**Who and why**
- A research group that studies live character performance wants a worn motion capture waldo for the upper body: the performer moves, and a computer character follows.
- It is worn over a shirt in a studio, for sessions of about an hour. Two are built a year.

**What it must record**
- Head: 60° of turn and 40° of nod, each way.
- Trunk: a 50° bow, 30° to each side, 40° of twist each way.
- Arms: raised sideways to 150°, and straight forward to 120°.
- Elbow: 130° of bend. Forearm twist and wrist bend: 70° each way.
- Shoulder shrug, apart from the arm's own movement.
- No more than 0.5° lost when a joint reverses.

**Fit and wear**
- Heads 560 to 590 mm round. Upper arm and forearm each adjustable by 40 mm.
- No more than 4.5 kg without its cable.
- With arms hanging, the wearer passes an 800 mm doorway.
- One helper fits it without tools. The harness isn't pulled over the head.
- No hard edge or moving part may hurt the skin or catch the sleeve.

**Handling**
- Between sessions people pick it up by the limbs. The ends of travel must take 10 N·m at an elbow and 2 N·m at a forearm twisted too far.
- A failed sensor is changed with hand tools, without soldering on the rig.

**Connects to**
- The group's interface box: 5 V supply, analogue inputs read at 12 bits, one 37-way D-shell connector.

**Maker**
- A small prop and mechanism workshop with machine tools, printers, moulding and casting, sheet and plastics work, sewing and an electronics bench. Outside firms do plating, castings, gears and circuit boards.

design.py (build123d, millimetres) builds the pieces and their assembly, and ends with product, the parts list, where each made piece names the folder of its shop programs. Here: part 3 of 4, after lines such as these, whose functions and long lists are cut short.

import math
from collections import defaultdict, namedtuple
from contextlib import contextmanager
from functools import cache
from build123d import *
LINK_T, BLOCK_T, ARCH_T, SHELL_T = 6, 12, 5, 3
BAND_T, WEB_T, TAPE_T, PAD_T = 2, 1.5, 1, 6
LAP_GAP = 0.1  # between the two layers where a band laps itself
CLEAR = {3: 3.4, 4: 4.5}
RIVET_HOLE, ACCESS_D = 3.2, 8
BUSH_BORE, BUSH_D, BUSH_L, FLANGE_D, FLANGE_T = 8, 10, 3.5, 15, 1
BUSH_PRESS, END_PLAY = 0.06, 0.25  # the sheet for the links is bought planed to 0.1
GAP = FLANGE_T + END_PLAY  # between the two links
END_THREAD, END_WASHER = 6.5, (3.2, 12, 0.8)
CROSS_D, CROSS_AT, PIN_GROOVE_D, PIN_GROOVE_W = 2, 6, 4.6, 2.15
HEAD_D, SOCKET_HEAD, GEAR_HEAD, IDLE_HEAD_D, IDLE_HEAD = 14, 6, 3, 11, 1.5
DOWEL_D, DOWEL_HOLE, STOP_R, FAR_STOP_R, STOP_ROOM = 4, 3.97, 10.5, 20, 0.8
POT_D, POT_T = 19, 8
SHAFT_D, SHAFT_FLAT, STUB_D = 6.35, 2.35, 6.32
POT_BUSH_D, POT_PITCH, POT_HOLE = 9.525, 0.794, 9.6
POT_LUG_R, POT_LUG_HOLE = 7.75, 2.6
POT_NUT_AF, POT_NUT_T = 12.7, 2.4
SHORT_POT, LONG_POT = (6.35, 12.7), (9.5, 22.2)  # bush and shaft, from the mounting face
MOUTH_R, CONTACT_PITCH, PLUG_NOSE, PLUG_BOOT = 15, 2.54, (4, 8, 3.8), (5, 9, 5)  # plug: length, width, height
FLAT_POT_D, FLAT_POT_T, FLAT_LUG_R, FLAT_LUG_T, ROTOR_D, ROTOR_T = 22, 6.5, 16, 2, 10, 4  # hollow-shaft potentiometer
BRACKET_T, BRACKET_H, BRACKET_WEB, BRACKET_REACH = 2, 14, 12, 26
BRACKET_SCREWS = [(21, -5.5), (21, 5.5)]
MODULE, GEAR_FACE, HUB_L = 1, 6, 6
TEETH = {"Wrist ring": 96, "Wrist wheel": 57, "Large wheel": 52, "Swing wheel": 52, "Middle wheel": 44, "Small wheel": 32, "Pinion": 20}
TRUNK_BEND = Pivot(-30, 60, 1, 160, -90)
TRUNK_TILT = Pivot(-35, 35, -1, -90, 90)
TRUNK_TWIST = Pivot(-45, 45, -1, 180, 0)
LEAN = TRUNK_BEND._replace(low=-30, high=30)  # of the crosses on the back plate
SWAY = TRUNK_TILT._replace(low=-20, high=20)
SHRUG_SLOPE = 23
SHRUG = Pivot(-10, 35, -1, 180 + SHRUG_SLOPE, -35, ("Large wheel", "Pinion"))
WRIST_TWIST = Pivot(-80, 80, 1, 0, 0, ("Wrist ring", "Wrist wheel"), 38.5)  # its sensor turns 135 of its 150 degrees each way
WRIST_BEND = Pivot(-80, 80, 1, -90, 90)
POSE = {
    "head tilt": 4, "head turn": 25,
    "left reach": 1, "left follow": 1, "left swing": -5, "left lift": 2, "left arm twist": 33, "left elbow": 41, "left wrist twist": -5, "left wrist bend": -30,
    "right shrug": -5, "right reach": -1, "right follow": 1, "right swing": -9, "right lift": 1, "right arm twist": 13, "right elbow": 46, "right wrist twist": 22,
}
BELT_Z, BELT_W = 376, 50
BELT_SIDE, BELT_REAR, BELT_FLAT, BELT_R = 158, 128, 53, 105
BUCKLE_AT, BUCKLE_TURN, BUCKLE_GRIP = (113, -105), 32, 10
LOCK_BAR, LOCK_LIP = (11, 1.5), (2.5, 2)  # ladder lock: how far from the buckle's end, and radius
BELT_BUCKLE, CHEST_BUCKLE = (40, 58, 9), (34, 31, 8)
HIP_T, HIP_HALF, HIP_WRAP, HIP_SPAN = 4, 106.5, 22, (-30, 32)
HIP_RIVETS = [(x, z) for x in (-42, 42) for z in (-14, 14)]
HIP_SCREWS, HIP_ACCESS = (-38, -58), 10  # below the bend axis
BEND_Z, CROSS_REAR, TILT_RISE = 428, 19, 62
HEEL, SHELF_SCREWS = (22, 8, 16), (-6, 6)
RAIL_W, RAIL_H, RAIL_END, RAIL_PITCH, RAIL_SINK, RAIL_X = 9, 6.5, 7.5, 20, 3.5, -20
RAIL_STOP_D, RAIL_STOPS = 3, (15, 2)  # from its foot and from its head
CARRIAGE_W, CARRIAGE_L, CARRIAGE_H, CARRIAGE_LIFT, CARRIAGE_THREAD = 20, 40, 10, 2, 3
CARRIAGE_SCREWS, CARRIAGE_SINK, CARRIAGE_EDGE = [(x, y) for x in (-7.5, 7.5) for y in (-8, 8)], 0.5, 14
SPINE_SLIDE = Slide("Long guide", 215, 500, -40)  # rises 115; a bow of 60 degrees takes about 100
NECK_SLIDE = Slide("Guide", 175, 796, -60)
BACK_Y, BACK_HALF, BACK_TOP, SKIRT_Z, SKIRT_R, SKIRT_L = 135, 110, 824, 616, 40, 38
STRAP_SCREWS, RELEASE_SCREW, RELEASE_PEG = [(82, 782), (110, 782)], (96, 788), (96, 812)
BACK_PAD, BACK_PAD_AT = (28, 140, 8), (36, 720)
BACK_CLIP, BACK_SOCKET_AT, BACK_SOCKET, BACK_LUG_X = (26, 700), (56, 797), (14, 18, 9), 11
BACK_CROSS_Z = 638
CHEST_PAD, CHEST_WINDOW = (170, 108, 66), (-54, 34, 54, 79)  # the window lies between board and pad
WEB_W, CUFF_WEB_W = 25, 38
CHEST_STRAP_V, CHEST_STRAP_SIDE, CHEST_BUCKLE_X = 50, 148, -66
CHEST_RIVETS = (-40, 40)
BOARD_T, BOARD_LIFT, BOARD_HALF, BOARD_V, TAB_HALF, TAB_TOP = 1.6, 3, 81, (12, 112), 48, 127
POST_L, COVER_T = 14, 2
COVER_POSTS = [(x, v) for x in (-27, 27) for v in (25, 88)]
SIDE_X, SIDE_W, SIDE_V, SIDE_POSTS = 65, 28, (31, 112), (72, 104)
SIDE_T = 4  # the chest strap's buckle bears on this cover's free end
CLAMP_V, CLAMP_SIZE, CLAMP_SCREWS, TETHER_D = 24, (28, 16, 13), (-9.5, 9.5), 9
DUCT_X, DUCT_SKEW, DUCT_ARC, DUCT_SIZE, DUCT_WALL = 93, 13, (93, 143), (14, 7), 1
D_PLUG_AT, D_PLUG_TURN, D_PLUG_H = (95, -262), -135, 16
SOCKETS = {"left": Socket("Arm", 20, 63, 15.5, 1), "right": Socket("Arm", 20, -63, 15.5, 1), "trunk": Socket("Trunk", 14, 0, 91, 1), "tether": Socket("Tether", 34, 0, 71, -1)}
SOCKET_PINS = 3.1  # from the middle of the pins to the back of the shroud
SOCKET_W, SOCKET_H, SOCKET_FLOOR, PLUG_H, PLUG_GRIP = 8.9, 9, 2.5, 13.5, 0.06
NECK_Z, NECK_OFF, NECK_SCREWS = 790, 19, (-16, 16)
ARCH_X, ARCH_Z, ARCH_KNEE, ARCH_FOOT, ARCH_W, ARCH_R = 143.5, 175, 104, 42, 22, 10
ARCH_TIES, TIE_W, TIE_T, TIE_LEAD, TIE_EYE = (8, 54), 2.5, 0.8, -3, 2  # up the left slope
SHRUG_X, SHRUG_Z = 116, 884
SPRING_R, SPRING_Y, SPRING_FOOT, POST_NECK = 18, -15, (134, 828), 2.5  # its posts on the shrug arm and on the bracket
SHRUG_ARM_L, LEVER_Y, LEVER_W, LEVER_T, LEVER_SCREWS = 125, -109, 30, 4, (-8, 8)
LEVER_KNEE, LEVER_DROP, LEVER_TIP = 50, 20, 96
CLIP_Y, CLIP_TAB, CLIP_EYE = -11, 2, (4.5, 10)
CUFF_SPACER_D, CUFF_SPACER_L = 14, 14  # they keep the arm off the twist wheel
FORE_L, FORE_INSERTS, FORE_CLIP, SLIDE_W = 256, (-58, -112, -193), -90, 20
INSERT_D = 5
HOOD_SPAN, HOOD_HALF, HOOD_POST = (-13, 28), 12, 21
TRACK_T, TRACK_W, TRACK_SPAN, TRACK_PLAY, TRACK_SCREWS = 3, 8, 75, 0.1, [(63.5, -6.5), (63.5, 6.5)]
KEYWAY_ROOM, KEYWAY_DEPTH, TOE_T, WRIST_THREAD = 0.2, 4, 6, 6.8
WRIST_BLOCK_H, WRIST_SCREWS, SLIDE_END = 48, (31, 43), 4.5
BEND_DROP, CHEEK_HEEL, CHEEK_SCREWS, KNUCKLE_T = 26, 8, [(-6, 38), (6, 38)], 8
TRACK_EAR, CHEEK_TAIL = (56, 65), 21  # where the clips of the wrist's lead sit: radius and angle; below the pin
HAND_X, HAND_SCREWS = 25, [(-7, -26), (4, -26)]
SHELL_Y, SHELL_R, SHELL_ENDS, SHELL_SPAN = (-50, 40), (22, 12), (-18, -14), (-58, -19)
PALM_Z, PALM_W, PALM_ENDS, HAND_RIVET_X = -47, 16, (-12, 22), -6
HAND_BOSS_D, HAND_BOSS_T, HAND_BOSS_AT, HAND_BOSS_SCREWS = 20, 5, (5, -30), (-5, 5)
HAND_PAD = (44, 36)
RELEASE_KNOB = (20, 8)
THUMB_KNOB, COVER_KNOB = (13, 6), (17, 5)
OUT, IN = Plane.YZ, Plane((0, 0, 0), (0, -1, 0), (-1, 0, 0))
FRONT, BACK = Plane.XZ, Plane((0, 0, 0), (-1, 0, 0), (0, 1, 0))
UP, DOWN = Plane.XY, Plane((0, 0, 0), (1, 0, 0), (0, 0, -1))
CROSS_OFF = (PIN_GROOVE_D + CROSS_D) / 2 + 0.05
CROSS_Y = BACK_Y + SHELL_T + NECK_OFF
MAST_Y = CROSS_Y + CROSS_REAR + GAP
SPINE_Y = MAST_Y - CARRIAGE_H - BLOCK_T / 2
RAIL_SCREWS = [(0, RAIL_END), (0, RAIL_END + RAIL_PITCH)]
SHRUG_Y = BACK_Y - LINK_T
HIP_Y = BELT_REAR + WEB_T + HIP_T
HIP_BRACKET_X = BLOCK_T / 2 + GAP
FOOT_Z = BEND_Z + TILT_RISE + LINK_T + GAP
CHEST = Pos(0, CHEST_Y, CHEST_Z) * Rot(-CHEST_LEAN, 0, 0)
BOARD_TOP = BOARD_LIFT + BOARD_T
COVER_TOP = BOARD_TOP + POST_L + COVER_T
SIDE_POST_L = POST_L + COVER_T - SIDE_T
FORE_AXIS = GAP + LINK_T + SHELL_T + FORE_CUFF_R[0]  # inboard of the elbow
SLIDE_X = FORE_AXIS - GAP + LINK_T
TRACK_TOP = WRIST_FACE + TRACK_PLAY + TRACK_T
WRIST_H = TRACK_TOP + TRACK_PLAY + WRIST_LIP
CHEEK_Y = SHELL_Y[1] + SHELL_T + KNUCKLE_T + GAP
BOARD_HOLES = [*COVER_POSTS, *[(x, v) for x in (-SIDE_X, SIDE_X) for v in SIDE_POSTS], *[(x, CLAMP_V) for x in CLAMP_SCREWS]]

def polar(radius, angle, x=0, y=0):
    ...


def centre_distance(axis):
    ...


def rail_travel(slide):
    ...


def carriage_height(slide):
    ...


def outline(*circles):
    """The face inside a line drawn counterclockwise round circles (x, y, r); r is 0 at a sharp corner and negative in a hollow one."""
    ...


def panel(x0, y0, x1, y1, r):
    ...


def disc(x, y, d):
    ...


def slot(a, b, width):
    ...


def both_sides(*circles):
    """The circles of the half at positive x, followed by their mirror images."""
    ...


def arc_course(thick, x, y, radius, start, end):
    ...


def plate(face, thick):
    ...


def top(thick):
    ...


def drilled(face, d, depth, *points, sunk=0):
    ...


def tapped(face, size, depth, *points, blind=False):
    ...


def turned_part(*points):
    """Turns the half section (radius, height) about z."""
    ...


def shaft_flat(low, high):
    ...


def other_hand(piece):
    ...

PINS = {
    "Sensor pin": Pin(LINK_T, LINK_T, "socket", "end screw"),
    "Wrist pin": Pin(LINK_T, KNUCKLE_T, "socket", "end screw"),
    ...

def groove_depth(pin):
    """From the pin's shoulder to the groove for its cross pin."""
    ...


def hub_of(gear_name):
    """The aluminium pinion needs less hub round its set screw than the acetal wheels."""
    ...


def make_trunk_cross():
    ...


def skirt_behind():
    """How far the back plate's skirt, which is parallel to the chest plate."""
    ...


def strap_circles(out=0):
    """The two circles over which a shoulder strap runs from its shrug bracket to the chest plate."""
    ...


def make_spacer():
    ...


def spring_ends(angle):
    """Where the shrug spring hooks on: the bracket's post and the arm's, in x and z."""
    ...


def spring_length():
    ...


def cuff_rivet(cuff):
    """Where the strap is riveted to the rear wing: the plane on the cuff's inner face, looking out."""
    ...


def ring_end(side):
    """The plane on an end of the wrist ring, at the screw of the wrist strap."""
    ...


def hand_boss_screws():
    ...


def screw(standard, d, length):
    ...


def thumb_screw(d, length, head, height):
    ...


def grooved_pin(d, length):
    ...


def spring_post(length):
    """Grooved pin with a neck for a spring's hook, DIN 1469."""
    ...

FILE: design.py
def rivet(grip):
    dome = [(2.6, 0), (2.2, 0.9), (1.3, 1.6), (0, 1.8)]
    with BuildPart() as part:
        turned_part(*[(r, -grip - z) for r, z in reversed(dome)], (1.5, -grip), (1.5, 0), *dome)
    return part.part


def ring(bore, d, height):
    with BuildPart() as part:
        turned_part((bore / 2, 0), (d / 2, 0), (d / 2, height), (bore / 2, height))
    return part.part


def hexagon(bore, across, height):
    with BuildPart() as part:
        with BuildSketch():
            RegularPolygon(across / 2, 6, major_radius=False)
            Circle(bore / 2, mode=Mode.SUBTRACT)
        extrude(amount=height)
    return part.part


def lock_nut(d):
    across, body, height = {3: (5.5, 2.4, 4), 4: (7, 3.2, 5)}[d]
    with BuildPart() as part:
        add(hexagon(d, across, body))
        turned_part((d / 2, body), (0.47 * across, body), (0.4 * across, height), (d / 2, height))
    return part.part


def knurled_nut():
    with BuildPart() as part:
        turned_part((2, 0), (4, 0), (4, 5.2), (8, 5.2), (8, 9.2), (2, 9.2))
    return part.part


def insert():
    with BuildPart() as part:
        turned_part((2, -LINK_T), (INSERT_D / 2, -LINK_T), (INSERT_D / 2, 0), (2, 0))
    return part.part


def flanged_bush():
    bore, seat, deep = BUSH_BORE / 2, (BUSH_D + BUSH_PRESS) / 2, FLANGE_T - BUSH_L
    with BuildPart() as part:
        turned_part((bore, deep), (seat - 0.3, deep), (seat, deep + 0.5), (seat, 0), (FLANGE_D / 2, 0), (FLANGE_D / 2, FLANGE_T), (bore, FLANGE_T))
    return part.part


def keyed_nose(grow=0):
    """The room that the nose of a sensor's plug takes, with its key; it points to +x from the mouth."""
    length, width, height = PLUG_NOSE
    with BuildPart(mode=Mode.PRIVATE) as part:
        plate(panel(0, -width / 2, length, width / 2, 0), height + grow)
        extrude(panel(0, -1, length, 1, 0), height / 2 + 0.5, dir=(0, 0, 1))
    return part.part


def sensor_socket(height):
    """The socket on a sensor's case; it opens toward -x."""
    side = PLUG_NOSE[1] / 2 + 1
    extrude(panel(-MOUTH_R, -side, -8, side, 0).moved(Pos(0, 0, height)), 3, dir=(0, 0, 1), both=True)
    add(keyed_nose().moved(Pos(-MOUTH_R, 0, height)), mode=Mode.SUBTRACT)


def sensor_plug():
    """Its boot grips the strands' insulation."""
    length, width, height = PLUG_BOOT
    with BuildPart() as part:
        plate(panel(-length, -width / 2, 0, width / 2, 0), height)
        add(keyed_nose(PLUG_GRIP))
    return part.part


def pot_case(sizes):
    """The mounting face is at height 0, and the shaft points down."""
    bore, bush = SHAFT_D / 2 + 0.03, POT_BUSH_D / 2
    with BuildPart() as part:
        turned_part((bore, -sizes[0]), (bush, -sizes[0]), (bush, 0), (POT_D / 2, 0), (POT_D / 2, POT_T - 1), (POT_D / 2 - 1, POT_T), (0, POT_T), (0, 5.1), (bore, 5.1))
        extrude(disc(POT_LUG_R, 0, 2.4), 2, dir=(0, 0, -1))
        sensor_socket(POT_T / 2)
    return part.part


def flat_pot_case():
    """Stands over the bush's flange and the pin's head; one lug keeps it from turning."""
    room, bore, rim, roof = FLANGE_D / 2 + 0.4, ROTOR_D / 2 + 0.05, FLAT_POT_D / 2, FLANGE_T + IDLE_HEAD + 0.5
    with BuildPart() as part:
        turned_part((room, 0), (rim, 0), (rim, FLAT_POT_T - 1), (rim - 1, FLAT_POT_T), (bore, FLAT_POT_T), (bore, roof), (room, roof))
        extrude(slot((rim + 1, 0), (FLAT_LUG_R, 0), 7) - disc(FLAT_LUG_R, 0, CLEAR[3]), FLAT_LUG_T, dir=(0, 0, 1))
        sensor_socket(FLAT_POT_T / 2)
    return part.part


def flat_pot_rotor():
    with BuildPart() as part:
        bore = disc(0, 0, STUB_D - 0.04) & panel(-STUB_D, -STUB_D, SHAFT_FLAT, STUB_D, 0)
        extrude(disc(0, 0, ROTOR_D) - bore, ROTOR_T, dir=(0, 0, 1))
    return part.part


def guide_rail(length):
    """Its foot is at the origin, and it runs along y, with an end stop on either side of the carriage."""
    holes = [(0, RAIL_END + RAIL_PITCH * n) for n in range(length // RAIL_PITCH + 1)]
    with BuildPart() as part:
        extrude(panel(-RAIL_W / 2, 0, RAIL_W / 2, length, 0), RAIL_H, dir=(0, 0, 1))
        with Locations(UP.offset(RAIL_H)), Locations(*holes):
            CounterBoreHole(1.75, 3, RAIL_SINK)
        for y in (RAIL_STOPS[0], length - RAIL_STOPS[1]):
            extrude(disc(0, y, RAIL_STOP_D), RAIL_H + 2.5, dir=(0, 0, 1))
        with Locations(*[(x, length / 2, RAIL_H - 2) for x in (-RAIL_W / 2, RAIL_W / 2)]):
            Cylinder(0.8, length, rotation=(90, 0, 0), mode=Mode.SUBTRACT)
    return part.part


def guide_carriage():
    side, half = RAIL_W / 2 + 0.02, CARRIAGE_L / 2
    with BuildPart() as part:
        extrude(panel(-CARRIAGE_W / 2, -half, CARRIAGE_W / 2, half, 0).moved(Pos(0, 0, CARRIAGE_LIFT)), CARRIAGE_H - CARRIAGE_LIFT, dir=(0, 0, 1))
        extrude(panel(-side, -half, side, half, 0), RAIL_H + 0.2, dir=(0, 0, 1), mode=Mode.SUBTRACT)
        with Locations(*[(x, 0, RAIL_H - 2) for x in (-RAIL_W / 2, RAIL_W / 2)]):
            Cylinder(0.78, CARRIAGE_L, rotation=(90, 0, 0))
        tapped(UP.offset(CARRIAGE_H), 3, CARRIAGE_THREAD + 0.5, *CARRIAGE_SCREWS)
    return part.part


def back_nose(grow=0):
    width, _, height = BACK_SOCKET
    return Pos(0, -4, height / 2) * Box(width - 3, 8, height - 3 + grow, mode=Mode.PRIVATE)


def back_socket():
    """Lies on its two lugs, and opens toward +y."""
    width, length, height = BACK_SOCKET
    with BuildPart() as part:
        extrude(panel(-width / 2, -length / 2, width / 2, length / 2, 0), height, dir=(0, 0, 1))
        extrude(slot((-BACK_LUG_X, 0), (BACK_LUG_X, 0), 8), 2, dir=(0, 0, 1))
        drilled(UP.offset(2), RIVET_HOLE, 2, (-BACK_LUG_X, 0), (BACK_LUG_X, 0))
        add(back_nose().moved(Pos(0, length / 2)), mode=Mode.SUBTRACT)
    return part.part


def back_plug():
    width, length, height = BACK_SOCKET
    with BuildPart() as part:
        extrude(panel(-width / 2, 0, width / 2, length / 2, 0).moved(Pos(0, 0, 0.5)), height - 1, dir=(0, 0, 1))
        add(back_nose(PLUG_GRIP))
    return part.part


def cable_tie():
    """Round the outer arch and the lead that lies on it."""
    def loop(out):
        return outline((ARCH_W / 2, -ARCH_T, out), (ARCH_W / 2, 0, out), (TIE_LEAD, TIE_EYE, TIE_EYE + out), (-ARCH_W / 2, 0, out), (-ARCH_W / 2, -ARCH_T, out))

    with BuildPart() as part:
        plate(loop(TIE_T) + panel(ARCH_W / 2, -4, ARCH_W / 2 + 3.5, 0, 0.5) - loop(0), TIE_W)
    return part.part


def pot_shaft(sizes):
    r = SHAFT_D / 2 - 0.01
    with BuildPart() as part:
        turned_part((0, -sizes[1]), (r - 0.4, -sizes[1]), (r, 0.4 - sizes[1]), (r, 5), (0, 5))
        shaft_flat(-sizes[1], -sizes[0] - 0.5)
    return part.part


def header_length(ways):
    return 2.54 * ways / 2 + 7.6


def header(ways):
    """Shrouded two-row header at 2.54 pitch, with its key slot."""
    x, y = header_length(ways) / 2, SOCKET_W / 2
    with BuildPart() as part:
        extrude(panel(-x, -y, x, y, 0), SOCKET_H, dir=(0, 0, 1))
        for room in (panel(1.1 - x, 1.2 - y, x - 1.1, y - 1.2, 0), panel(-2.1, -2 * y, 2.1, 0, 0)):
            extrude(room.moved(Pos(0, 0, SOCKET_FLOOR)), SOCKET_H, dir=(0, 0, 1), mode=Mode.SUBTRACT)
    return part.part


def header_plug(ways):
    x, y = header_length(ways) / 2 - 1.1, (SOCKET_W + PLUG_GRIP) / 2 - 1.2
    with BuildPart() as part:
        extrude(panel(-x, -y, x, y, 0), PLUG_H - SOCKET_FLOOR, dir=(0, 0, 1))
        extrude(panel(-1.9, -y - 0.8, 1.9, 0, 0), SOCKET_H - SOCKET_FLOOR, dir=(0, 0, 1))
    return part.part


def buckle(sizes, web):
    """Side-release buckle with a ladder lock toward -x, and a mouth for the sewn end; its two halves are drawn closed, as one"""
    x, y, height, way = sizes[0] / 2, sizes[1] / 2, sizes[2], web / 2 + 0.5
    bar, lip, back = LOCK_BAR[0] - x, LOCK_LIP[0] - x, 2 * WEB_T + LAP_GAP
    with BuildPart() as part:
        extrude(panel(-x, -y, x, y, 2), height, dir=(0, 0, 1))
        chamfer(part.faces().sort_by(Axis.Z)[-1].edges(), 1)
        extrude(panel(x - BUCKLE_GRIP, -way, x, way, 0), WEB_T, dir=(0, 0, 1), mode=Mode.SUBTRACT)
        extrude(slot((x - 5, 2 - web / 2), (x - 5, web / 2 - 2), 3), height, dir=(0, 0, 1), mode=Mode.SUBTRACT)
        extrude(panel(-x, -way, lip, way, 0), back, dir=(0, 0, 1), mode=Mode.SUBTRACT)
        extrude(panel(lip, -way, bar + LOCK_BAR[1] + 2 * WEB_T, way, 0), height, dir=(0, 0, 1), mode=Mode.SUBTRACT)
        for along, out, r in ((bar, WEB_T + LOCK_BAR[1], LOCK_BAR[1]), (lip, back + LOCK_LIP[1], LOCK_LIP[1])):
            with Locations((along, 0, out)):
                Cylinder(r - 0.02, 2 * way, rotation=(90, 0, 0))
        for side in (-1, 1):
            extrude(disc(x / 4, side * (y + 6), 16), height, dir=(0, 0, 1), mode=Mode.SUBTRACT)
    return part.part


def lead_clip():
    with BuildPart() as part:
        plate(panel(0, -5, CLIP_TAB, CLIP_EYE[1], 0) + disc(*CLIP_EYE, 2 * CLIP_EYE[0]) - disc(*CLIP_EYE, 6.4), 10)
        drilled(OUT.offset(CLIP_TAB), CLEAR[3], CLIP_TAB, (0, 0))
    return part.part

def lead_duct():
    """Flexible mini trunking, stuck slantwise on a shoulder strap."""
    y, z, radius = strap_circles(SHELL_T)[1]

    def run(wall):
        course = arc_course(DUCT_SIZE[1] - 2 * wall, y, z, radius + wall, DUCT_ARC[0] - wall, DUCT_ARC[1] + wall)
        lane = Pos(y - radius / 3, z, DUCT_X) * Rot(0, -DUCT_SKEW, 0) * Solid.make_box(400, 400, DUCT_SIZE[0] - 2 * wall, Plane((-200, -200, wall - DUCT_SIZE[0] / 2)))
        return course.form(panel(0, 0, course.length, 2 * DUCT_X, 0)) & lane

    outside, inside = run(0), run(DUCT_WALL)
    with BuildPart() as part:
        add(outside)
        add(inside, mode=Mode.SUBTRACT)
    return part.part


def d_plug():
    """37-pin D-shell plug in its hood, lying flat; the cable enters at the origin."""
    with BuildPart() as part:
        extrude(outline(*both_sides((5, 3, 3), (32, 30, 3), (32, 41, 3))), D_PLUG_H, dir=(0, 0, 1))
        extrude(Face(Wire.make_polygon([(-26, 44, 4), (26, 44, 4), (27.5, 44, 12), (-27.5, 44, 12)])), 6, dir=(0, 1, 0))
    return part.part


WHITE, BLACK, GREY, DARK = "white plastic", "black plastic", "#3a3d48 plastic", "#14161f fabric"
ACETAL, ABS, BRASS, STAINLESS = "acetal (POM)", "ABS", "brass C360", "stainless steel 304"
BAR, HARD_BAR = "aluminium 6061-T6", "aluminium 7075-T6"
PIECES, SHAPES = {}, {}


def made(name, maker, material, finish, **more):
    PIECES[name] = {"folder": maker.__name__.removeprefix("make_"), "material": material, "finish": finish, **more}
    SHAPES[name] = maker


def bought(name, sold_as, shape, **more):
    PIECES[name] = {"bought": sold_as, **more}
    SHAPES[name] = shape
    return name


def thread(male, d, pitch, start, end):
    return [{"male": male, "d": d, "pitch": pitch, "from": [0, 0, start], "to": [0, 0, end]}]


def standard_screw(standard, d, length):
    """Those without a lock nut are bought with a nylon locking patch"""
    kind = {"ISO4762": "Cap screw", "ISO7380": "Button screw", "ISO10642": "Countersunk screw", "ISO4026": "Set screw"}[standard]
    return bought(f"{kind} M{d}x{length}", f"{standard} M{d}x{length}", lambda: screw(standard, d, length), finish="stainless steel")


def list_pieces():
    for finish, material, names in (
        (WHITE, ACETAL, "Large wheel, Wrist wheel, Swing wheel, Middle wheel, Small wheel, Hip bracket, Trunk cross, Tilt plate, Twist shelf, Spine foot, Hanger plate, "
                        "Neck bracket, Mast plate, Strut plate, Crown plate, Head knob, Shrug bracket, Shrug arm, Girdle plate, Link stub, Shoulder knuckle, Lift arm, "
                        "Upper arm fork, Elbow link, Forearm link, Wrist block, Wrist ring, Wrist cheek, Hand knuckle, Tether clamp"),
        (BLACK, ACETAL, "Arch sleeve, Crown block, Crown bracket, Crown cover, Crown hub, Girdle base, Twist bracket, Forearm slide"),
        (GREY, ACETAL, "Left girdle shelf, Right girdle shelf"),
        (WHITE, ABS, "Hip plate, Back plate, Shrug lever, Left shoulder link, Right shoulder link, Head yoke, Outer arch, Inner arch, Crown strap, "
                     "Brow strap, Headband, Upper cuff, Forearm cuff, Left hand shell, Right hand shell, Hand boss"),
        ("#d5e2e2 plastic", ABS, "Chest plate, Left shoulder strap, Right shoulder strap, Centre cover, Clamp cap"),
        (GREY, ABS, "Side cover"),
        (BLACK, ABS, "Girdle guard, Sensor bracket, Swing bracket, Elbow hood"),
        (DARK, "fabric", "Belt, Chest strap"),  # nylon webbing
        (DARK, "fabric", "Upper cuff strap, Forearm cuff strap"),  # loop-faced webbing that closes on the hook tape and on itself
        (DARK, "fabric", "Arm loop, Palm strap, Wrist strap"),  # elastic webbing, through which the hand slips
        ("#dcd3a8 fabric", "fabric", "Upper hook tape, Forearm hook tape"),
        ("white foam", "foam", "Hip pad, Back pad, Chest pad, Shrug pad, Hand pad, Left hand liner, Right hand liner, Crown pad, Left neck trim, Right neck trim"),
        ("#66788a foam", "foam", "Sweatband, Band lining, Nape pad"),
        ("anodised aluminium", HARD_BAR, "Sensor pin, Wrist pin, Neck pin, Long sensor pin, Reach pin, Trunk pin, Gear pin, Nod pin, Crown pin, Follow pin, Stop post"),
        ("black anodised aluminium", HARD_BAR, "Idle pin, Swing pin"),
        ("anodised aluminium", BAR, "Pinion, Wrist plate"),
        ("stainless steel", STAINLESS, "Shrug spring"),
        ("#c0182a plastic", "FR4", "Chest board"),
    ):
        for name in names.split(", "):
            made(name, globals()["make_" + name.lower().replace(" ", "_")], material, finish)
    made("Neck cross", make_trunk_cross, ACETAL, WHITE)
    made("White spacer", make_spacer, ACETAL, WHITE)
    made("Black spacer", make_spacer, ACETAL, BLACK)
    for name, sizes in (("Direct sensor", SHORT_POT), ("Geared sensor", LONG_POT)):
        sold_as = f"potentiometer 10k linear, conductive plastic, 0.5 W, 300 degrees, 3/8-32 bush, shaft 6.35 x {sizes[1]}, 3-pin socket"
        bought(name, sold_as, lambda s=sizes: pot_case(s), finish="#1f5fc0 plastic", material="PBT-GF30", grams=6, threads=thread(True, POT_BUSH_D, POT_PITCH, 0, -sizes[0]))
        bought(name + " shaft", sold_as, lambda s=sizes: pot_shaft(s), finish="aluminium", material=BAR, grams=2)
    sold_as = "hollow-shaft potentiometer 10k linear, conductive plastic, 0.5 W, 300 degrees, 22 x 6.5, push-on 6.35 D bore, 3-pin socket"
    bought("Flat sensor", sold_as, flat_pot_case, finish="#1f5fc0 plastic", material="PBT-GF30", grams=3)
    bought("Flat sensor rotor", sold_as, flat_pot_rotor, finish=WHITE, material=ACETAL, grams=0.3)
    bought("Sensor plug", "keyed latching crimp plug 1x3, 2.54 pitch, 1 A, with boot", sensor_plug, finish="#b51f30 plastic", material="PA6", grams=0.4)
    bought("Back socket", "latching surface socket, 8 ways, 1 A", back_socket, finish=BLACK, material="PBT-GF30", grams=3)
    bought("Back plug", "latching crimp plug, 8 ways, 1 A", back_plug, finish=BLACK, material="PBT-GF30", grams=2)
    for kind, length, *_ in (SPINE_SLIDE, NECK_SLIDE):
        sold_as = f"miniature linear ball guide size 9, rail {length} with end stops, long carriage, light preload"
        bought(f"{kind} rail", sold_as, lambda n=length: guide_rail(n), finish="stainless steel", material="stainless steel 420", grams=round(0.38 * length))
        bought(f"{kind} carriage", sold_as, guide_carriage, finish="stainless steel", material="stainless steel 420", grams=26, threads=[
            {"male": False, "d": 3, "pitch": 0.5, "from": [x, y, CARRIAGE_H], "to": [x, y, CARRIAGE_H - CARRIAGE_THREAD]} for x, y in CARRIAGE_SCREWS])
    bought("Sensor nut", "panel nut 3/8-32", lambda: hexagon(POT_BUSH_D, POT_NUT_AF, POT_NUT_T),
           finish="nickel", material=BRASS, grams=1.4, threads=thread(False, POT_BUSH_D, POT_PITCH, 0, POT_NUT_T))
    bought("Bush", "flanged polymer plain bearing 8x10x3.5", flanged_bush, finish="#e6e0c4 plastic", material="PA6", grams=0.3)
    for name, d, length, head in (("Link thumb screw", 4, 10, THUMB_KNOB), ("Cover thumb screw", 3, 8, COVER_KNOB), ("Release thumb screw", 4, 8, RELEASE_KNOB),
                                  ("Arch thumb screw", 4, 12, RELEASE_KNOB)):
        bought(name, f"thumb screw M{d}x{length} with knurled plastic head", lambda a=(d, length, *head): thumb_screw(*a),
               finish=BLACK, material="PA6", grams=2, threads=thread(True, d, {3: 0.5, 4: 0.7}[d], 0, -length))
    for name, length, grams in (("Cover post", POST_L, 2.2), ("Side cover post", SIDE_POST_L, 1.9)):
        bought(name, f"hexagon standoff M3x{length}, brass, tapped through", lambda n=length: hexagon(3, 5.5, n),
               finish="nickel", material=BRASS, grams=grams, threads=thread(False, 3, 0.5, 0, length))
    bought("Board spacer", "nylon spacer 3.2x7x3", lambda: ring(3.2, 7, BOARD_LIFT), finish=WHITE, material="PA6", grams=0.1)
    bought("Hood spacer", f"nylon spacer 3.2x5.5x{HOOD_POST}", lambda: ring(3.2, 5.5, HOOD_POST), finish=BLACK, material="PA6", grams=0.4)
    bought("Cuff spacer", f"nylon spacer 3.2x{CUFF_SPACER_D}x{CUFF_SPACER_L}", lambda: ring(3.2, CUFF_SPACER_D, CUFF_SPACER_L), finish=WHITE, material="PA6", grams=2.3)
    bought("Washer M3", "ISO7089 M3", lambda: ring(3.2, 7, 0.5), finish="stainless steel")
    bought("Washer M4", "ISO7089 M4", lambda: ring(4.3, 9, 0.8), finish="stainless steel")
    bought("End washer", "penny washer 3.2x12x0.8, blackened stainless", lambda: ring(*END_WASHER), finish="blackened steel", material=STAINLESS, grams=0.65)
    for d in (3, 4):
        bought(f"Lock nut M{d}", f"ISO10511 M{d}", lambda d=d: lock_nut(d), finish="stainless steel")
    bought("Knurled nut", "DIN466 M4", knurled_nut, finish="stainless steel")
    bought("Insert", "INSERT M4x6", insert, finish="brass")
    for name, ways in sorted({(socket.kind, socket.ways) for socket in SOCKETS.values()}):
        bought(f"{name} socket", f"shrouded right-angle header 2x{ways // 2}, 2.54 pitch, 1 A", lambda w=ways: header(w), finish=BLACK, material="PBT-GF30", grams=ways / 8)
        bought(f"{name} plug", f"keyed crimp plug 2x{ways // 2}, 2.54 pitch, 1 A", lambda w=ways: header_plug(w), finish=BLACK, material="PBT-GF30", grams=ways / 8)
    bought("Tether D plug", "37-pin D-shell plug with hood, for the 5 V supply and the signals, 3 A", d_plug, finish="#8a8d94 plastic", material=ABS, grams=38)
    bought("Cable tie", "nylon cable tie 2.5 wide", cable_tie, finish=WHITE, material="PA6", grams=0.2, flexible=True)
    bought("Lead clip", "nylon P-clip for 6 mm", lead_clip, finish=WHITE, material="PA6", grams=0.7)
    for name, shape, finish in (("Left", lead_duct, "#9a1424 plastic"), ("Right", lambda: other_hand(lead_duct()), "#1b2b33 plastic")):
        bought(f"{name} lead duct", f"self-adhesive flexible mini trunking 14x7, {name.lower()}", shape, finish=finish, material="PVC", grams=5)
    bought("Belt buckle", "side-release buckle for 50 mm webbing", lambda: buckle(BELT_BUCKLE, BELT_W), finish=BLACK, material=ACETAL, grams=24)
    bought("Chest buckle", "side-release buckle for 25 mm webbing", lambda: buckle(CHEST_BUCKLE, WEB_W), finish=BLACK, material=ACETAL, grams=8)


# ================================================================ putting it together
Joint = namedtuple("Joint", "name axis angle bearing pin bearing_body pin_body frame")
Terminal = namedtuple("Terminal", "body at pitch")  # three contacts along y; the leads leave along x
WEARER = "load"  # nothing in the rig holds a joint: the limb that is strapped to it does


class Rig:
    """Collects each copy's place and body, and the joins, joints and steps, as the rig is built up from the belt."""

    def __init__(self):
        self.side, self.places, self.bodies, self.frames, self.terminals, self.eyes = 1, defaultdict(list), defaultdict(list), {}, {}, {}
        self.joins, self.joints, self.stops, self.couples, self.springs = [], [], [], [], []
        self.cables, self.tools, self.order, self.groups = [], [], [], 0

    def world(self, vector):
        x, y, z = Vector(vector)
        return [round(v, 4) for v in (self.side * x, y, z)]

    def put(self, piece, body, at, way=(0, 0, 1), travel=25, flip="z", **step):
        """On the right side the place is mirrored, and the piece turned over along its own x, y or z."""
        plane = Plane(at)
        if way:
            step.update({"from": self.world(plane.from_local_coords(way) - plane.origin), "travel": travel})
        if self.side < 0:
            origin, x, z = (Vector(-v.X, v.Y, v.Z) for v in (plane.origin, plane.x_dir, plane.z_dir))
            plane = Plane(origin, -x if flip == "x" else x, -z if flip == "z" else z)
        self.places[piece].append(plane.location)
        name = f"{piece}-{len(self.places[piece])}"
        self.bodies[body].append(name)
        self.order.append({"put": [name], **step})
        return name

    def round(self, piece, body, at, **step):
        return self.put(piece, body, at, flip="y", **step)

    def together(self, count):
        """The last copies go in as one step."""
        steps = [self.order.pop() for _ in range(count)][::-1]
        self.order.append({**steps[0], "put": [s["put"][0] for s in steps]})

    @contextmanager
    def group(self, name, at, way=(0, 0, 1), travel=25):
        outer, self.order, plane = self.order, [], Plane(at)
        self.groups += 1
        name = f"{name} {self.groups}"
        yield
        first = int("group" in self.order[0])
        self.order[first] = {"put": self.order[first]["put"]}
        outer += [{"group": name, "steps": self.order}, {"put": ["@" + name], "from": self.world(plane.from_local_coords(way) - plane.origin), "travel": travel}]
        self.order = outer

    def join(self, a, b, how):
        self.joins.append([a, b, how])

    def fasten(self, piece, body, face, *points, travel=25):
        face = face.location if isinstance(face, Plane) else face
        names = [self.round(piece, body, face * Pos(p), travel=travel) for p in points]
        self.together(len(points))
        return names

    def screws(self, standard, d, length, body, face, *points):
        return self.fasten(standard_screw(standard, d, length), body, face, *points, travel=length + 2)

    def rivets(self, grip, body, face, *points):
        piece = bought(f"Rivet 3x{grip:g}", f"RIVET 3x{grip:g}", lambda: rivet(grip), finish="aluminium")
        return self.fasten(piece, body, face, *points, travel=grip + 4)

    def nuts(self, d, body, face, *points):
        return self.fasten(f"Lock nut M{d}", body, face, *points, travel=8)

    def drive_in(self, kind, d, length, body, at, *hosts, way=(0, 0, 1), neck=False):
        sold_as, grams = f"grooved pin {d}x{length}{' with neck' * neck}, stainless", round(0.0062 * d * d * length, 2)
        shape = (lambda: spring_post(length)) if neck else (lambda: grooved_pin(d, length))
        piece = bought(f"{kind} {d}x{length}", sold_as, shape, finish="stainless steel", material=STAINLESS, grams=grams)
        name = self.round(piece, body, at, way=way, travel=length + 10)
        for host in hosts:
            self.join(name, host, "press")
        return name

    def dowel(self, length, body, at, *hosts, way=(0, 0, 1)):
        return self.drive_in("Stop dowel", DOWEL_D, length, body, at, *hosts, way=way)

    def inserts(self, body, face, link, heights):
        for name in self.fasten("Insert", body, face, *[(0, z) for z in heights], travel=8):
            self.join(name, link, "press")  # set in hot

    def clip(self, name, body, at):
        """A P-clip with its tab on x = 0. Its eye is noted for the lead that it relieves."""
        self.put("Lead clip", body, at, way=(1, 0, 0), travel=8)
        self.eyes[name] = body, at * Pos(CLIP_EYE)

    def screwed_clip(self, name, body, at, length=8):
        self.clip(name, body, at)
        self.screws("ISO7380", 3, length, body, at * OUT.offset(CLIP_TAB).location, (0, 0))

    def hinge(self, name, axis, on, moves, seat, frame=Location(), carried=False, **more):
        """A pivot at seat, in frame. carried: the bushes and the sensor ride on the link that moves.

        after: how the wearer must stand for its whole range to be free, since his limbs meet his trunk and each other as the rig's do."""
        angle, turn = POSE.get(name, 0), -axis.sense if carried else axis.sense
        near = frame * seat
        far = near * Rot(0, 0, turn * angle)
        self.joints.append({
            "name": name, "type": "hinge", "on": on, "moves": moves, "at": self.world(near.position), "axis": self.world(Plane(near).z_dir * turn * self.side),
            "range": [axis.low - angle, axis.high - angle], "holds_by": WEARER, **more})
        ends = (far, near, moves, on) if carried else (near, far, on, moves)
        self.frames[moves] = far * Location((0, 0, 0), seat.orientation).inverse()
        return Joint(name, axis, angle, *ends, self.frames[moves])

    def slide(self, name, on, moves, slide, face):
        """A ball guide, with its rail screwed to that face."""
        high, middle = slide.low + rail_travel(slide), carriage_height(slide)
        rail, carriage = self.put(f"{slide.kind} rail", on, face * Pos(0, slide.foot)), self.put(f"{slide.kind} carriage", moves, face * Pos(0, middle))
        self.together(2)
        self.screws("ISO4762", 3, 10, on, face * Pos(0, slide.foot, RAIL_H - RAIL_SINK), *RAIL_SCREWS)
        self.joints.append({
            "name": name, "type": "slide", "on": on, "moves": moves, "at": self.world((face * Pos(0, middle, RAIL_H / 2)).position), "axis": [0, 0, 1],
            "range": [slide.low, high], "holds_by": WEARER})
        self.stops += [{"joint": name, "at": end, "between": [carriage, rail]} for end in (slide.low, high)]
        return face * Pos(0, middle, CARRIAGE_H)

    def on_carriage(self, name, body, carriage):
        """The screws of the link that lies on a carriage, and the clip on its edge."""
        self.screws("ISO10642", 3, 8, body, carriage * Pos(0, 0, LINK_T - CARRIAGE_SINK), *CARRIAGE_SCREWS)
        self.screwed_clip(name, body, Plane((carriage * Pos(0, 0, LINK_T / 2)).position - Vector(CARRIAGE_EDGE, 0, 0), (-1, 0, 0), (0, 0, -1)).location)

    def stop(self, joint, a, b):
        self.stops += [{"joint": joint.name, "at": end - joint.angle, "between": [a, b]} for end in (joint.axis.low, joint.axis.high)]

    def bushes(self, joint, link, thick=LINK_T, upper=None):
        for at, host in ((joint.bearing * Rot(180, 0, 0), link), (joint.bearing * Pos(0, 0, thick), upper or link)):
            self.join(self.round("Bush", joint.bearing_body, at, travel=8), host, "press")

    def bearing_link(self, piece, joint, thick=LINK_T, way=(0, 0, 1), travel=25):
        """A flat link with its two bushes pressed in."""
        at = joint.bearing * Pos(0, 0, thick / 2)
        with self.group(piece.lower(), at, way, travel):
            link = self.put(piece, joint.bearing_body, at)
            self.bushes(joint, link, thick)
        return link

    def pin_link(self, piece, joint, thick=LINK_T, way=(0, 0, -1), travel=25):
        return self.put(piece, joint.pin_body, joint.pin * Pos(0, 0, -GAP - thick / 2), way, travel)

    def pin(self, piece, joint, link, at, cross_way=(0, 0, 1)):
        """A pivot pin, pressed into its link, and locked there."""
        pin, body, shoulder = PINS[piece], joint.pin_body, at * Pos(0, 0, -GAP)
        name = self.round(piece, body, shoulder, travel=pin.thick + pin.seat + 5)
        self.join(name, link, "press")
        if pin.lock == "cross pin":
            across = joint.pin * Rot(0, 0, joint.axis.dowel) * seat(BACK, -CROSS_OFF, -BLOCK_T / 2, -GAP - groove_depth(pin))
            self.drive_in("Cross pin", CROSS_D, BLOCK_T, body, across, link, way=cross_way)
        else:
            self.end_screw(body, shoulder * DOWN.offset(pin.seat).location)
        return name

    def end_screw(self, body, behind):
        self.fasten("End washer", body, behind, (0, 0), travel=4)
        self.screws("ISO7380", 3, 6, body, behind, (0, 0, END_WASHER[2]))

    def stop_post(self, joint, link):
        shoulder = joint.pin * Pos(*polar(joint.axis.stop, joint.axis.dowel), -GAP)
        post = self.round("Stop post", joint.pin_body, shoulder, travel=10)
        self.join(post, link, "press")
        self.end_screw(joint.pin_body, shoulder * DOWN.offset(LINK_T).location)
        return post

    def stop_dowel(self, joint, bearing, link, piece):
        """Sunk as deep as the pin, and reaching through the slot."""
        axis, pin = joint.axis, PINS[piece]
        deep = min(pin.seat, BLOCK_T)
        self.stop(joint, self.dowel(deep + pin.thick, joint.pin_body, joint.pin * Pos(*polar(axis.stop, axis.dowel), 0.5 - GAP - deep), link), bearing)

    def set_screw(self, body, at, hub_d=HEAD_D):
        length = round(hub_d / 2 - SHAFT_FLAT - 0.5)
        self.screws("ISO4026", 3, length, body, at * OUT.location, (0, 0, SHAFT_FLAT + length))

    def plug_in(self, joint, case, at):
        """The plug of a sensor whose case is centred on that place."""
        mouth = at * Pos(-MOUTH_R, 0, 0)
        self.join(self.round("Sensor plug", joint.bearing_body, mouth, way=(-1, 0, 0), travel=6), case, "press")  # and latched
        self.terminals[joint.name] = Terminal(joint.bearing_body, mouth * Pos(-PLUG_BOOT[0], 0, 0) * Rot(0, 0, 180), CONTACT_PITCH)

    def sensor(self, piece, joint, at, shaft_body, shaft_turn, wall):
        case = self.round(piece, joint.bearing_body, at)
        self.round(piece + " shaft", shaft_body, at * Rot(0, 0, shaft_turn))
        self.together(2)
        self.round("Sensor nut", joint.bearing_body, at * Pos(0, 0, -wall - POT_NUT_T), way=(0, 0, -1), travel=18)
        self.plug_in(joint, case, at * Pos(0, 0, POT_T / 2))

    def direct(self, joint, bearing, link, piece="Sensor pin", hood=False):
        """Pin, stop and a sensor whose shaft sits in the pin's head and centres it; joint and sensor are at mid-travel together."""
        axis, thick, body = joint.axis, PINS[piece].thick, joint.bearing_body
        if bearing:
            self.stop_dowel(joint, bearing, link, piece)
        foot, clock = joint.bearing * Rot(0, 0, axis.sensor) * Pos(0, 0, thick), 180 + off_middle(joint)
        self.pin(piece, joint, link, foot * Rot(0, 0, clock) * Pos(0, 0, -thick))
        with self.group("sensor", foot, travel=15):
            self.put("Sensor bracket", body, foot * FRONT.location)
            self.sensor("Direct sensor", joint, foot * Pos(0, 0, BRACKET_H), joint.pin_body, clock, BRACKET_T)
        self.set_screw(joint.pin_body, foot * Rot(0, 0, clock) * Pos(0, 0, FLANGE_T + SOCKET_HEAD / 2))
        if hood:
            self.fasten("Hood spacer", body, foot * Pos(0, 0, BRACKET_T), *BRACKET_SCREWS)
            self.put("Elbow hood", body, foot * OUT.location, way=(0, 1, 0), flip="x")
        self.screws("ISO7380", 3, 30 if hood else 8, body, foot * Pos(0, 0, BRACKET_T + (HOOD_POST + BRACKET_T) * hood), *BRACKET_SCREWS)

    def flat(self, joint, bearing, link):
        """The same with a hollow-shaft sensor, where there is no depth for a bracket."""
        self.stop_dowel(joint, bearing, link, "Follow pin")
        foot, clock = joint.bearing * Rot(0, 0, joint.axis.sensor), Rot(0, 0, off_middle(joint))
        pin = self.pin("Follow pin", joint, link, foot * clock)
        foot *= Pos(0, 0, LINK_T)
        case = self.round("Flat sensor", joint.bearing_body, foot, travel=10)
        self.join(self.round("Flat sensor rotor", joint.pin_body, foot * clock * Pos(0, 0, FLANGE_T + IDLE_HEAD)), pin, "press")
        self.together(2)
        self.screws("ISO7380", 3, 8, joint.bearing_body, foot, (FLAT_LUG_R, 0, FLAT_LUG_T))
        self.plug_in(joint, case, foot * Pos(0, 0, FLAT_POT_T / 2))

    def geared_sensor(self, joint, thick=LINK_T):
        """Fits the sensor beside the pin, and gives the place of its pinion."""
        at, clock = pinion_place(joint) * Pos(0, 0, thick), pinion_clock(joint)
        self.sensor("Geared sensor", joint, at * Pos(0, 0, -LINK_T) * Rot(0, 180, 0), joint.name + " pinion", 180 - clock, LINK_T)
        return at * Rot(0, 0, clock) * Pos(0, 0, FLANGE_T + GEAR_HEAD)

    def gear(self, name, body, at, way=(0, 0, 1)):
        copy = self.round(name, body, at, way=way, travel=15)
        self.set_screw(body, at * Pos(0, 0, GEAR_FACE + HUB_L / 2), hub_of(name))
        return copy

    def mesh(self, joint, wheel, pinion_at, way=(0, 0, 1)):
        """The gear on the sensor's shaft. The teeth carry nothing but the sensor's drag."""
        axis, spindle = joint.axis, joint.name + " pinion"
        pinion = self.gear(axis.gears[1], spindle, pinion_at, way)
        self.joints.append({
            "name": spindle, "type": "hinge", "on": joint.bearing_body, "moves": spindle,
            "at": self.world(pinion_at.position), "axis": self.world(Plane(joint.bearing).z_dir * self.side)})
        self.couples.append({"follows": spindle, "drive": joint.name, "ratio": -axis.sense * TEETH[axis.gears[0]] / TEETH[axis.gears[1]], "between": [pinion, wheel]})

    def geared(self, joint, bearing, link, pinion_at, piece="Gear pin"):
        """Stop, pin, wheel and pinion."""
        if bearing:
            self.stop_dowel(joint, bearing, link, piece)
        at = joint.pin * Rot(0, 0, joint.axis.dowel + 180)
        self.pin(piece, joint, link, at)
        wheel = self.gear(joint.axis.gears[0], joint.pin_body, at * Pos(0, 0, PINS[piece].thick + FLANGE_T + GEAR_HEAD))
        self.mesh(joint, wheel, pinion_at)

    def cross(self, lean, sway, plate_name):
        """A cross with a sensor on each of its two pins."""
        block = self.pin_link("Neck cross", lean, BLOCK_T)
        self.direct(lean, self.bearing_link("Neck bracket", lean), block, "Neck pin")
        self.direct(sway, self.bearing_link(plate_name, sway), block, "Trunk pin")

    def geared_link(self, piece, joint, way=(0, 0, 1), travel=25):
        """A flat link with its bushes and its sensor."""
        at = joint.bearing * Pos(0, 0, LINK_T / 2)
        with self.group(piece.lower(), at, way, travel):
            link = self.put(piece, joint.bearing_body, at)
            self.bushes(joint, link)
            pinion_at = self.geared_sensor(joint)
        return link, pinion_at


def off_middle(joint):
    """How far the pin stands turned from the middle of its range."""
    return joint.axis.sense * (joint.angle - (joint.axis.low + joint.axis.high) / 2)


def pinion_place(joint):
    """The axis of a geared sensor; x points away from the pin."""
    return joint.bearing * Rot(0, 0, joint.axis.sensor) * Pos(centre_distance(joint.axis), 0, 0)


def pinion_clock(joint, case_turn=0):
    """The pinion's angle there: meshed on the tooth that brings joint and sensor to mid-travel together."""
    axis = joint.axis
    wheel, pinion = (TEETH[name] for name in axis.gears)
    step = 360 / pinion
    meshed = 180 + step / 2 - (axis.dowel + 180 + axis.sense * joint.angle - axis.sensor) * wheel / pinion
    return meshed + step * round((case_turn - off_middle(joint) * wheel / pinion - meshed) / step)


def seat(plane, x=0, y=0, z=0):
    return Pos(x, y, z) * plane.location


def build_hips(rig):
    """Belt, hip plate and the three trunk axes, up to the spine's rail, on which the harness slides as the back lengthens in a bow."""
    hips, waist = "hips", Pos(0, 0, BELT_Z)
    arms_out = {"left lift": 30, "right lift": 30}
    bend = rig.hinge("trunk bend", TRUNK_BEND, hips, "trunk cross", seat(OUT, HIP_BRACKET_X, SPINE_Y, BEND_Z), after={"spine slide": 70, **arms_out})
    tilt = rig.hinge("trunk tilt", TRUNK_TILT, "trunk cross", "trunk fork", seat(BACK, 0, SPINE_Y + CROSS_REAR + GAP, BEND_Z), carried=True, after=arms_out)
    twist = rig.hinge("trunk twist", TRUNK_TWIST, "trunk fork", "spine", seat(DOWN, 0, SPINE_Y, FOOT_Z - GAP), after=arms_out)

    rig.put("Hip plate", hips, waist, way=None)
    bracket = rig.bearing_link("Hip bracket", bend, BLOCK_T, way=(1, 0, 0))
    rig.screws("ISO10642", 4, 12, hips, seat(FRONT, HIP_BRACKET_X + BLOCK_T / 2, HIP_Y - HIP_T, BEND_Z), *[(0, z) for z in HIP_SCREWS])
    with rig.group("belt", waist, way=(0, -1, 0)):
        clasp = rig.put("Belt buckle", hips, Pos(*BUCKLE_AT, BELT_Z) * Rot(0, 0, BUCKLE_TURN) * FRONT.location)
        belt = rig.put("Belt", hips, waist, way=None, in_place="threaded")
    rig.join(clasp, belt, "sew")  # one end is sewn; the other runs through the ladder lock, and is pulled to fit
    rig.rivets(HIP_T + WEB_T, hips, seat(BACK, 0, HIP_Y, BELT_Z), *HIP_RIVETS)
    rig.join(rig.put("Hip pad", hips, seat(FRONT, 0, BELT_REAR - PAD_T / 2, BELT_Z)), belt, "glue")

    cross = rig.pin_link("Trunk cross", bend, BLOCK_T)
    rig.direct(bend, bracket, cross, "Long sensor pin")
    rig.direct(tilt, rig.bearing_link("Tilt plate", tilt), cross, "Trunk pin")
    with rig.group("twist unit", Location(), way=(0, -1, 0)):
        shelf = rig.put("Twist shelf", "trunk fork", twist.bearing * Pos(0, 0, LINK_T / 2))
        rig.bushes(twist, shelf)
        rig.direct(twist, shelf, rig.put("Spine foot", "spine", seat(FRONT, 0, SPINE_Y, FOOT_Z), way=(0, 1, 0)), "Trunk pin")
    rig.screws("ISO7380", 3, 14, "trunk fork", seat(BACK, 0, SPINE_Y + CROSS_REAR + GAP + LINK_T, FOOT_Z - GAP - HEEL[2] / 2), *[(x, 0) for x in SHELF_SCREWS])
    return rig.slide("spine slide", "spine", "hanger", SPINE_SLIDE, seat(BACK, RAIL_X, MAST_Y - CARRIAGE_H))


def bracket_screws(rig, height):
    rig.screws("ISO10642", 3, 10, "chest", seat(FRONT, HIP_BRACKET_X + LINK_T / 2, BACK_Y, height), *[(0, z) for z in NECK_SCREWS])


def build_back(rig, carriage):
    """Back plate. With a cross at each end of the rail, the linkage has all six freedoms, and nothing levers on the trunk unit."""
    sway = rig.hinge("back sway", SWAY, "hanger", "back cross", seat(BACK, 0, MAST_Y, BACK_CROSS_Z), after={"spine slide": 40, "left lift": 30, "right lift": 30})
    lean = rig.hinge("back lean", LEAN, "back cross", "chest", seat(OUT, HIP_BRACKET_X, CROSS_Y, BACK_CROSS_Z), carried=True, after={"spine slide": 70, "left lift": 30, "right lift": 30})
    rig.frames["chest"] = Location()
    with rig.group("back cross", Location(), way=(0, 1, 0)):
        rig.cross(lean, sway, "Hanger plate")
    rig.on_carriage("hanger", "hanger", carriage)
    back = rig.put("Back plate", "chest", OUT.location, way=(-1, 0, 0))
    bracket_screws(rig, BACK_CROSS_Z)
    rig.clip("trunk", "chest", Plane((BACK_CLIP[0], BACK_Y + SHELL_T, BACK_CLIP[1]), (0, 1, 0), (0, 0, -1)).location)
    rig.screws("ISO10642", 3, 10, "chest", seat(FRONT, 0, BACK_Y), BACK_CLIP)
    rig.nuts(3, "chest", seat(BACK, BACK_CLIP[0], BACK_Y + SHELL_T + CLIP_TAB, BACK_CLIP[1]), (0, 0))
    for name, side in (("head", 1), ("trunk", -1)):
        at, (_, length, height) = seat(BACK, side * BACK_SOCKET_AT[0], BACK_Y + SHELL_T, BACK_SOCKET_AT[1]), BACK_SOCKET
        socket = rig.put("Back socket", "chest", at)
        rig.rivets(SHELL_T + 2, "chest", at * Pos(0, 0, 2), (-BACK_LUG_X, 0), (BACK_LUG_X, 0))
        rig.join(rig.put("Back plug", "chest", at * Pos(0, length / 2), way=(0, 1, 0), travel=10), socket, "press")  # and latched
        for end, y, turn in (("plug", length, 90), ("socket", -length / 2, -90)):
            rig.terminals[f"{name} {end}"] = Terminal("chest", at * Pos(0, y, height / 2) * Rot(0, 0, turn), CONTACT_PITCH)
    return back


def build_neck(rig, back):
    """The rail leans and sways on its cross, so that the gimbal follows the head as the neck bends. Pitch is lean and nod together, roll is sway and tilt."""
    lean = rig.hinge("neck lean", LEAN, "chest", "neck cross", seat(OUT, HIP_BRACKET_X, CROSS_Y, NECK_Z), after={"neck slide": 50})
    sway = rig.hinge("neck sway", SWAY, "neck cross", "mast", seat(BACK, 0, MAST_Y, NECK_Z), carried=True, after={"neck slide": 50})
    with rig.group("neck", Location(), way=(0, 1, 0)):
        rig.cross(lean, sway, "Mast plate")
        carriage = rig.slide("neck slide", "mast", "neck", NECK_SLIDE, seat(FRONT, RAIL_X, MAST_Y))
    bracket_screws(rig, NECK_Z)
    for side in (-1, 1):
        rig.join(rig.put("Back pad", "chest", seat(FRONT, side * BACK_PAD_AT[0], BACK_Y - BACK_PAD[2] / 2, BACK_PAD_AT[1])), back, "glue")
    return carriage


def build_shrug(rig, side):
    """A shoulder strap with its bracket, its release from the back plate, and the sprung lever that lies on the shoulder."""
    body, front = f"{side} shrug lever", seat(FRONT, 0, SHRUG_Y)
    shrug = rig.hinge(f"{side} shrug", SHRUG, "chest", body, seat(BACK, SHRUG_X, SHRUG_Y, SHRUG_Z))
    at, hooks = shrug.frame * Pos(0, -GAP, 0) * Rot(0, SHRUG_SLOPE, 0), SHRUG_Y - GAP + SPRING_Y
    with rig.group("shoulder hook", Location(), way=(0, -1, 0)):
        bracket, pinion_at = rig.geared_link("Shrug bracket", shrug)
        rig.inserts("chest", front * Pos(RELEASE_SCREW), bracket, [0])
        rig.drive_in("Release peg", DOWEL_D, 12, "chest", seat(BACK, RELEASE_PEG[0], SHRUG_Y, RELEASE_PEG[1]), bracket)
        rig.drive_in("Spring post", DOWEL_D, 24, "chest", seat(FRONT, SPRING_FOOT[0], hooks - POST_NECK + 24, SPRING_FOOT[1]), bracket, neck=True)
        strap = rig.put(f"{side.title()} shoulder strap", "chest", OUT.location, way=(-1, 0, 0))
        rig.screws("ISO10642", 3, 8, "chest", front * Pos(0, 0, SHELL_T), *STRAP_SCREWS)
        rig.join(rig.put(f"{side.title()} neck trim", "chest", OUT.location, way=(-0.6, 0.8, 0)), strap, "glue")
        rig.join(rig.put(f"{side.title()} lead duct", "chest", OUT.location, way=(-0.6, 0.8, 0)), strap, "glue")
    rig.fasten("Release thumb screw", "chest", seat(BACK, RELEASE_SCREW[0], BACK_Y + SHELL_T, RELEASE_SCREW[1]), (0, 0))
    arm = rig.put("Shrug arm", body, at)
    rig.geared(shrug, bracket, arm, pinion_at)
    rig.drive_in("Spring post", DOWEL_D, 16, body, at * seat(OUT, SPRING_R + POST_NECK - 16, SPRING_Y), arm, neck=True)
    foot, head = (Vector(p.X, hooks, p.Y) for p in spring_ends(shrug.angle))
    along = (head - foot).normalized()
    start = (foot + head - along * spring_length()) / 2
    spring = rig.round("Shrug spring", "chest", Plane(start, (0, -1, 0), along).location, way=(1, 0, 0), travel=10)
    rig.springs.append({"copy": spring, "from": ["chest", rig.world(start)], "to": [body, rig.world(start + along * spring_length())]})
    at *= Pos(0, LEVER_Y, 0)
    with rig.group("lever", at):
        lever = rig.put("Shrug lever", body, at * FRONT.location)
        rig.join(rig.put("Shrug pad", body, at * Pos(LEVER_TIP - 12, 0, BLOCK_T / 2 - LEVER_DROP - SHELL_T / 2), way=(0, 0, -1)), lever, "glue")
    rig.screws("ISO7380", 3, 12, body, at * Pos(0, 0, BLOCK_T / 2 + LEVER_T), *[(0, y) for y in LEVER_SCREWS])


def socket_seat(name):
    """The back of a header's shroud on the chest board; z is the way that it opens."""
    socket = SOCKETS[name]
    return CHEST * FRONT.location * Plane((socket.x, socket.up + socket.way * SOCKET_PINS, BOARD_TOP + SOCKET_W / 2), (socket.way, 0, 0), (0, socket.way, 0)).location


def build_chest(rig):
    """Chest plate, board, plugs and covers."""
    chest, face, behind = "chest", CHEST * FRONT.location, CHEST * BACK.offset(SHELL_T).location
    with rig.group("chest plate", face):
        plate_ = rig.put("Chest plate", chest, CHEST)
        rig.fasten("Board spacer", chest, face, *BOARD_HOLES)
        with rig.group("board", face):
            board = rig.put("Chest board", chest, face * Pos(0, 0, BOARD_LIFT))
            for name, socket in SOCKETS.items():
                shroud = rig.put(f"{socket.kind} socket", chest, socket_seat(name), way=(0, -1, 0))
                rig.join(shroud, board, "solder")
                rig.join(rig.put(f"{socket.kind} plug", chest, socket_seat(name) * Pos(0, 0, SOCKET_FLOOR), travel=8), shroud, "press")  # held by its contacts
        rig.screws("ISO10642", 3, 12, chest, behind, *[(-x, up) for x, up in BOARD_HOLES[:-2]])
        rig.fasten("Cover post", chest, face * Pos(0, 0, BOARD_TOP), *COVER_POSTS)
        rig.fasten("Side cover post", chest, face * Pos(0, 0, BOARD_TOP), *[(-SIDE_X, up) for up in SIDE_POSTS])
        rig.nuts(3, chest, face * Pos(0, 0, BOARD_TOP), *[(SIDE_X, up) for up in SIDE_POSTS])
        rig.put("Tether clamp", chest, face * Pos(0, CLAMP_V, BOARD_TOP))
        rig.screws("ISO10642", 3, 14, chest, behind, *BOARD_HOLES[-2:])
        cap = face * Pos(0, CLAMP_V, BOARD_TOP + CLAMP_SIZE[2] + COVER_T / 2)
        rig.put("Clamp cap", chest, cap)
        rig.screws("ISO7380", 3, 8, chest, cap * top(COVER_T).location, *[(x, 0) for x in CLAMP_SCREWS])
        rig.join(rig.put("Chest pad", chest, behind * Pos(0, CHEST_PAD[2], PAD_T / 2)), plate_, "glue")
        for turn in (0, 180):
            rig.put("Centre cover", chest, face * Pos(0, 0, COVER_TOP - COVER_T / 2) * Rot(0, turn, 0), way=(0, 0, -1 if turn else 1))
        rig.fasten("Cover thumb screw", chest, face * Pos(0, 0, COVER_TOP), *COVER_POSTS)
        rig.put("Side cover", chest, face * Pos(-SIDE_X, 0, COVER_TOP - SIDE_T / 2))
        rig.screws("ISO7380", 3, 10, chest, face * Pos(-SIDE_X, 0, COVER_TOP), *[(0, up) for up in SIDE_POSTS])


def build_chest_strap(rig):
    at = CHEST * Pos(0, 0, CHEST_STRAP_V) * Rot(0, 180, 0)
    clasp = rig.put("Chest buckle", "chest", at * seat(FRONT, -CHEST_BUCKLE_X, -COVER_TOP, 0))
    rig.join(clasp, rig.put("Chest strap", "chest", at, way=None, in_place="threaded"), "sew")  # as at the belt
    rig.rivets(SHELL_T + WEB_T, "chest", at * seat(BACK, 0, skirt_behind() + SHELL_T, 0), *[(x, 0) for x in CHEST_RIVETS])

def fit_cuff(rig, name, cuff, body, at):
    """A cuff with its hook tape on the inner face of its link."""
    if cuff.spacer:
        rig.fasten("Cuff spacer", body, at * IN.offset(-cuff.spacer).location, *[(0, z) for z in cuff.screws], travel=8)
    with rig.group("cuff", at, way=(-1, 0, 0), travel=10):
        shell = rig.put(f"{name} cuff", body, at)
        rig.join(rig.put(f"{name} hook tape", body, at, way=(*polar(1, cuff.ends[1] + 37), 0)), shell, "glue")
    rig.screws("ISO10642", 3, 8 + cuff.spacer, body, at * IN.offset(SHELL_T).location, *[(0, z) for z in cuff.screws])


def fit_cuff_strap(rig, name, cuff, body, at):
    rig.put(f"{name} cuff strap", body, at, way=None, in_place="wound")
    rig.rivets(SHELL_T + WEB_T, body, at * cuff_rivet(cuff).offset(SHELL_T + WEB_T).location, (0, 0))


def build_wrist(rig, side, forearm):
    """The ring in its track, and the hand shell, which bends about the middle of the wrist."""
    fore, wrist, hand = (f"{side} {name}" for name in ("forearm", "wrist", "hand"))
    centre, shelf = forearm * Pos(-FORE_AXIS, 0, -FORE_L), TRACK_TOP + LINK_T
    roll = rig.hinge(f"{side} wrist twist", WRIST_TWIST, fore, wrist, seat(DOWN, 0, 0, shelf), centre)
    ring_at = rig.frames[wrist] = roll.frame * Pos(0, 0, -shelf)
    bend = rig.hinge(f"{side} wrist bend", WRIST_BEND, wrist, hand, seat(BACK, 0, CHEEK_Y, -BEND_DROP), ring_at)
    palm = bend.frame * Pos(0, -CHEEK_Y, 0)

    with rig.group("wrist", centre, way=(1, 0, 0), travel=8):
        gear_ring = rig.round("Wrist ring", wrist, ring_at)
        rig.round("Wrist plate", fore, centre * Pos(0, 0, TRACK_TOP - TRACK_T / 2), way=(1, 0, 0), travel=45)
        block = rig.put("Wrist block", fore, centre * FRONT.location, way=(0, 1, 0))
        rig.screws("ISO10642", 3, 10, fore, centre * seat(DOWN, 0, 0, TRACK_TOP - TRACK_T), *TRACK_SCREWS)
        ear = centre * Rot(0, 0, TRACK_EAR[1]) * Plane((TRACK_EAR[0], 0, TRACK_TOP), (0, 0, 1), (0, 1, 0)).location
        rig.screwed_clip(f"{side} track", fore, ear, length=6)
        rig.stop(roll, rig.dowel(10, fore, centre * Pos(WRIST_TWIST.stop, 0, WRIST_H - KEYWAY_DEPTH + 0.4), block), gear_ring)
        rig.mesh(roll, gear_ring, rig.geared_sensor(roll))
        cheek = rig.put("Wrist cheek", wrist, bend.bearing * Pos(0, 0, LINK_T / 2), way=(0, -1, 0), flip="x")
        rig.screws("ISO10642", 3, CHEEK_HEEL + 6, wrist, ring_at * seat(DOWN, 0, 0, -CHEEK_HEEL), *[(x, -y) for x, y in CHEEK_SCREWS])
        rig.bushes(bend, cheek)
        rig.screwed_clip(wrist, wrist, bend.bearing * Plane((0, -CHEEK_TAIL, LINK_T), (0, 0, 1), (1, 0, 0)).location)
        rig.direct(bend, cheek, rig.pin_link("Hand knuckle", bend, KNUCKLE_T), "Wrist pin")
        with rig.group("hand shell", palm, way=(0, 0, -1)):
            shell = rig.put(f"{side.title()} hand shell", hand, palm)
            rig.tools.append({"on": shell, "at": rig.world((palm * Pos(HAND_RIVET_X, 0, PALM_Z)).position), "payload_kg": 0})
            rig.put("Hand boss", hand, palm * seat(OUT, HAND_X + HAND_BOSS_T / 2, *HAND_BOSS_AT))
            rig.screws("ISO10642", 3, SHELL_T + HAND_BOSS_T, hand, palm * seat(IN, HAND_X - SHELL_T), *[(-y, z) for y, z in hand_boss_screws()])
            rig.put("Palm strap", hand, palm * Pos(0, 0, PALM_Z), way=None, in_place="wound")
            for plane, y in ((FRONT, SHELL_Y[0] - SHELL_T - WEB_T), (BACK, SHELL_Y[1] + SHELL_T + WEB_T)):
                rig.rivets(SHELL_T + WEB_T, hand, palm * seat(plane, HAND_RIVET_X, y, PALM_Z), (0, 0))
        rig.screws("ISO10642", 3, 10, hand, palm * seat(FRONT, 0, SHELL_Y[1]), *HAND_SCREWS)
        liner = rig.put(f"{side.title()} hand liner", hand, palm, way=(0, 0, -1), travel=70)
        rig.join(liner, shell, "glue")
        cushion = seat(IN, HAND_X - 2 * SHELL_T - PAD_T / 2, (SHELL_Y[0] + SHELL_R[0] + SHELL_Y[1] - SHELL_R[1]) / 2, SHELL_SPAN[0] + HAND_PAD[1] / 2)
        rig.join(rig.put("Hand pad", hand, palm * cushion), liner, "glue")
        rig.put("Wrist strap", wrist, ring_at * Pos(0, 0, WRIST_H / 2), way=(-1, 0, 0))
        for end in (-1, 1):
            webbing = ring_at * ring_end(end).offset(WEB_T).location
            rig.fasten("Washer M3", wrist, webbing, (0, 0), travel=4)
            rig.screws("ISO7380", 3, 8, wrist, webbing, (0, 0, 0.5))
    rig.screws("ISO7380", 3, 12, fore, centre * seat(OUT, SLIDE_X + LINK_T), *[(0, z) for z in WRIST_SCREWS])
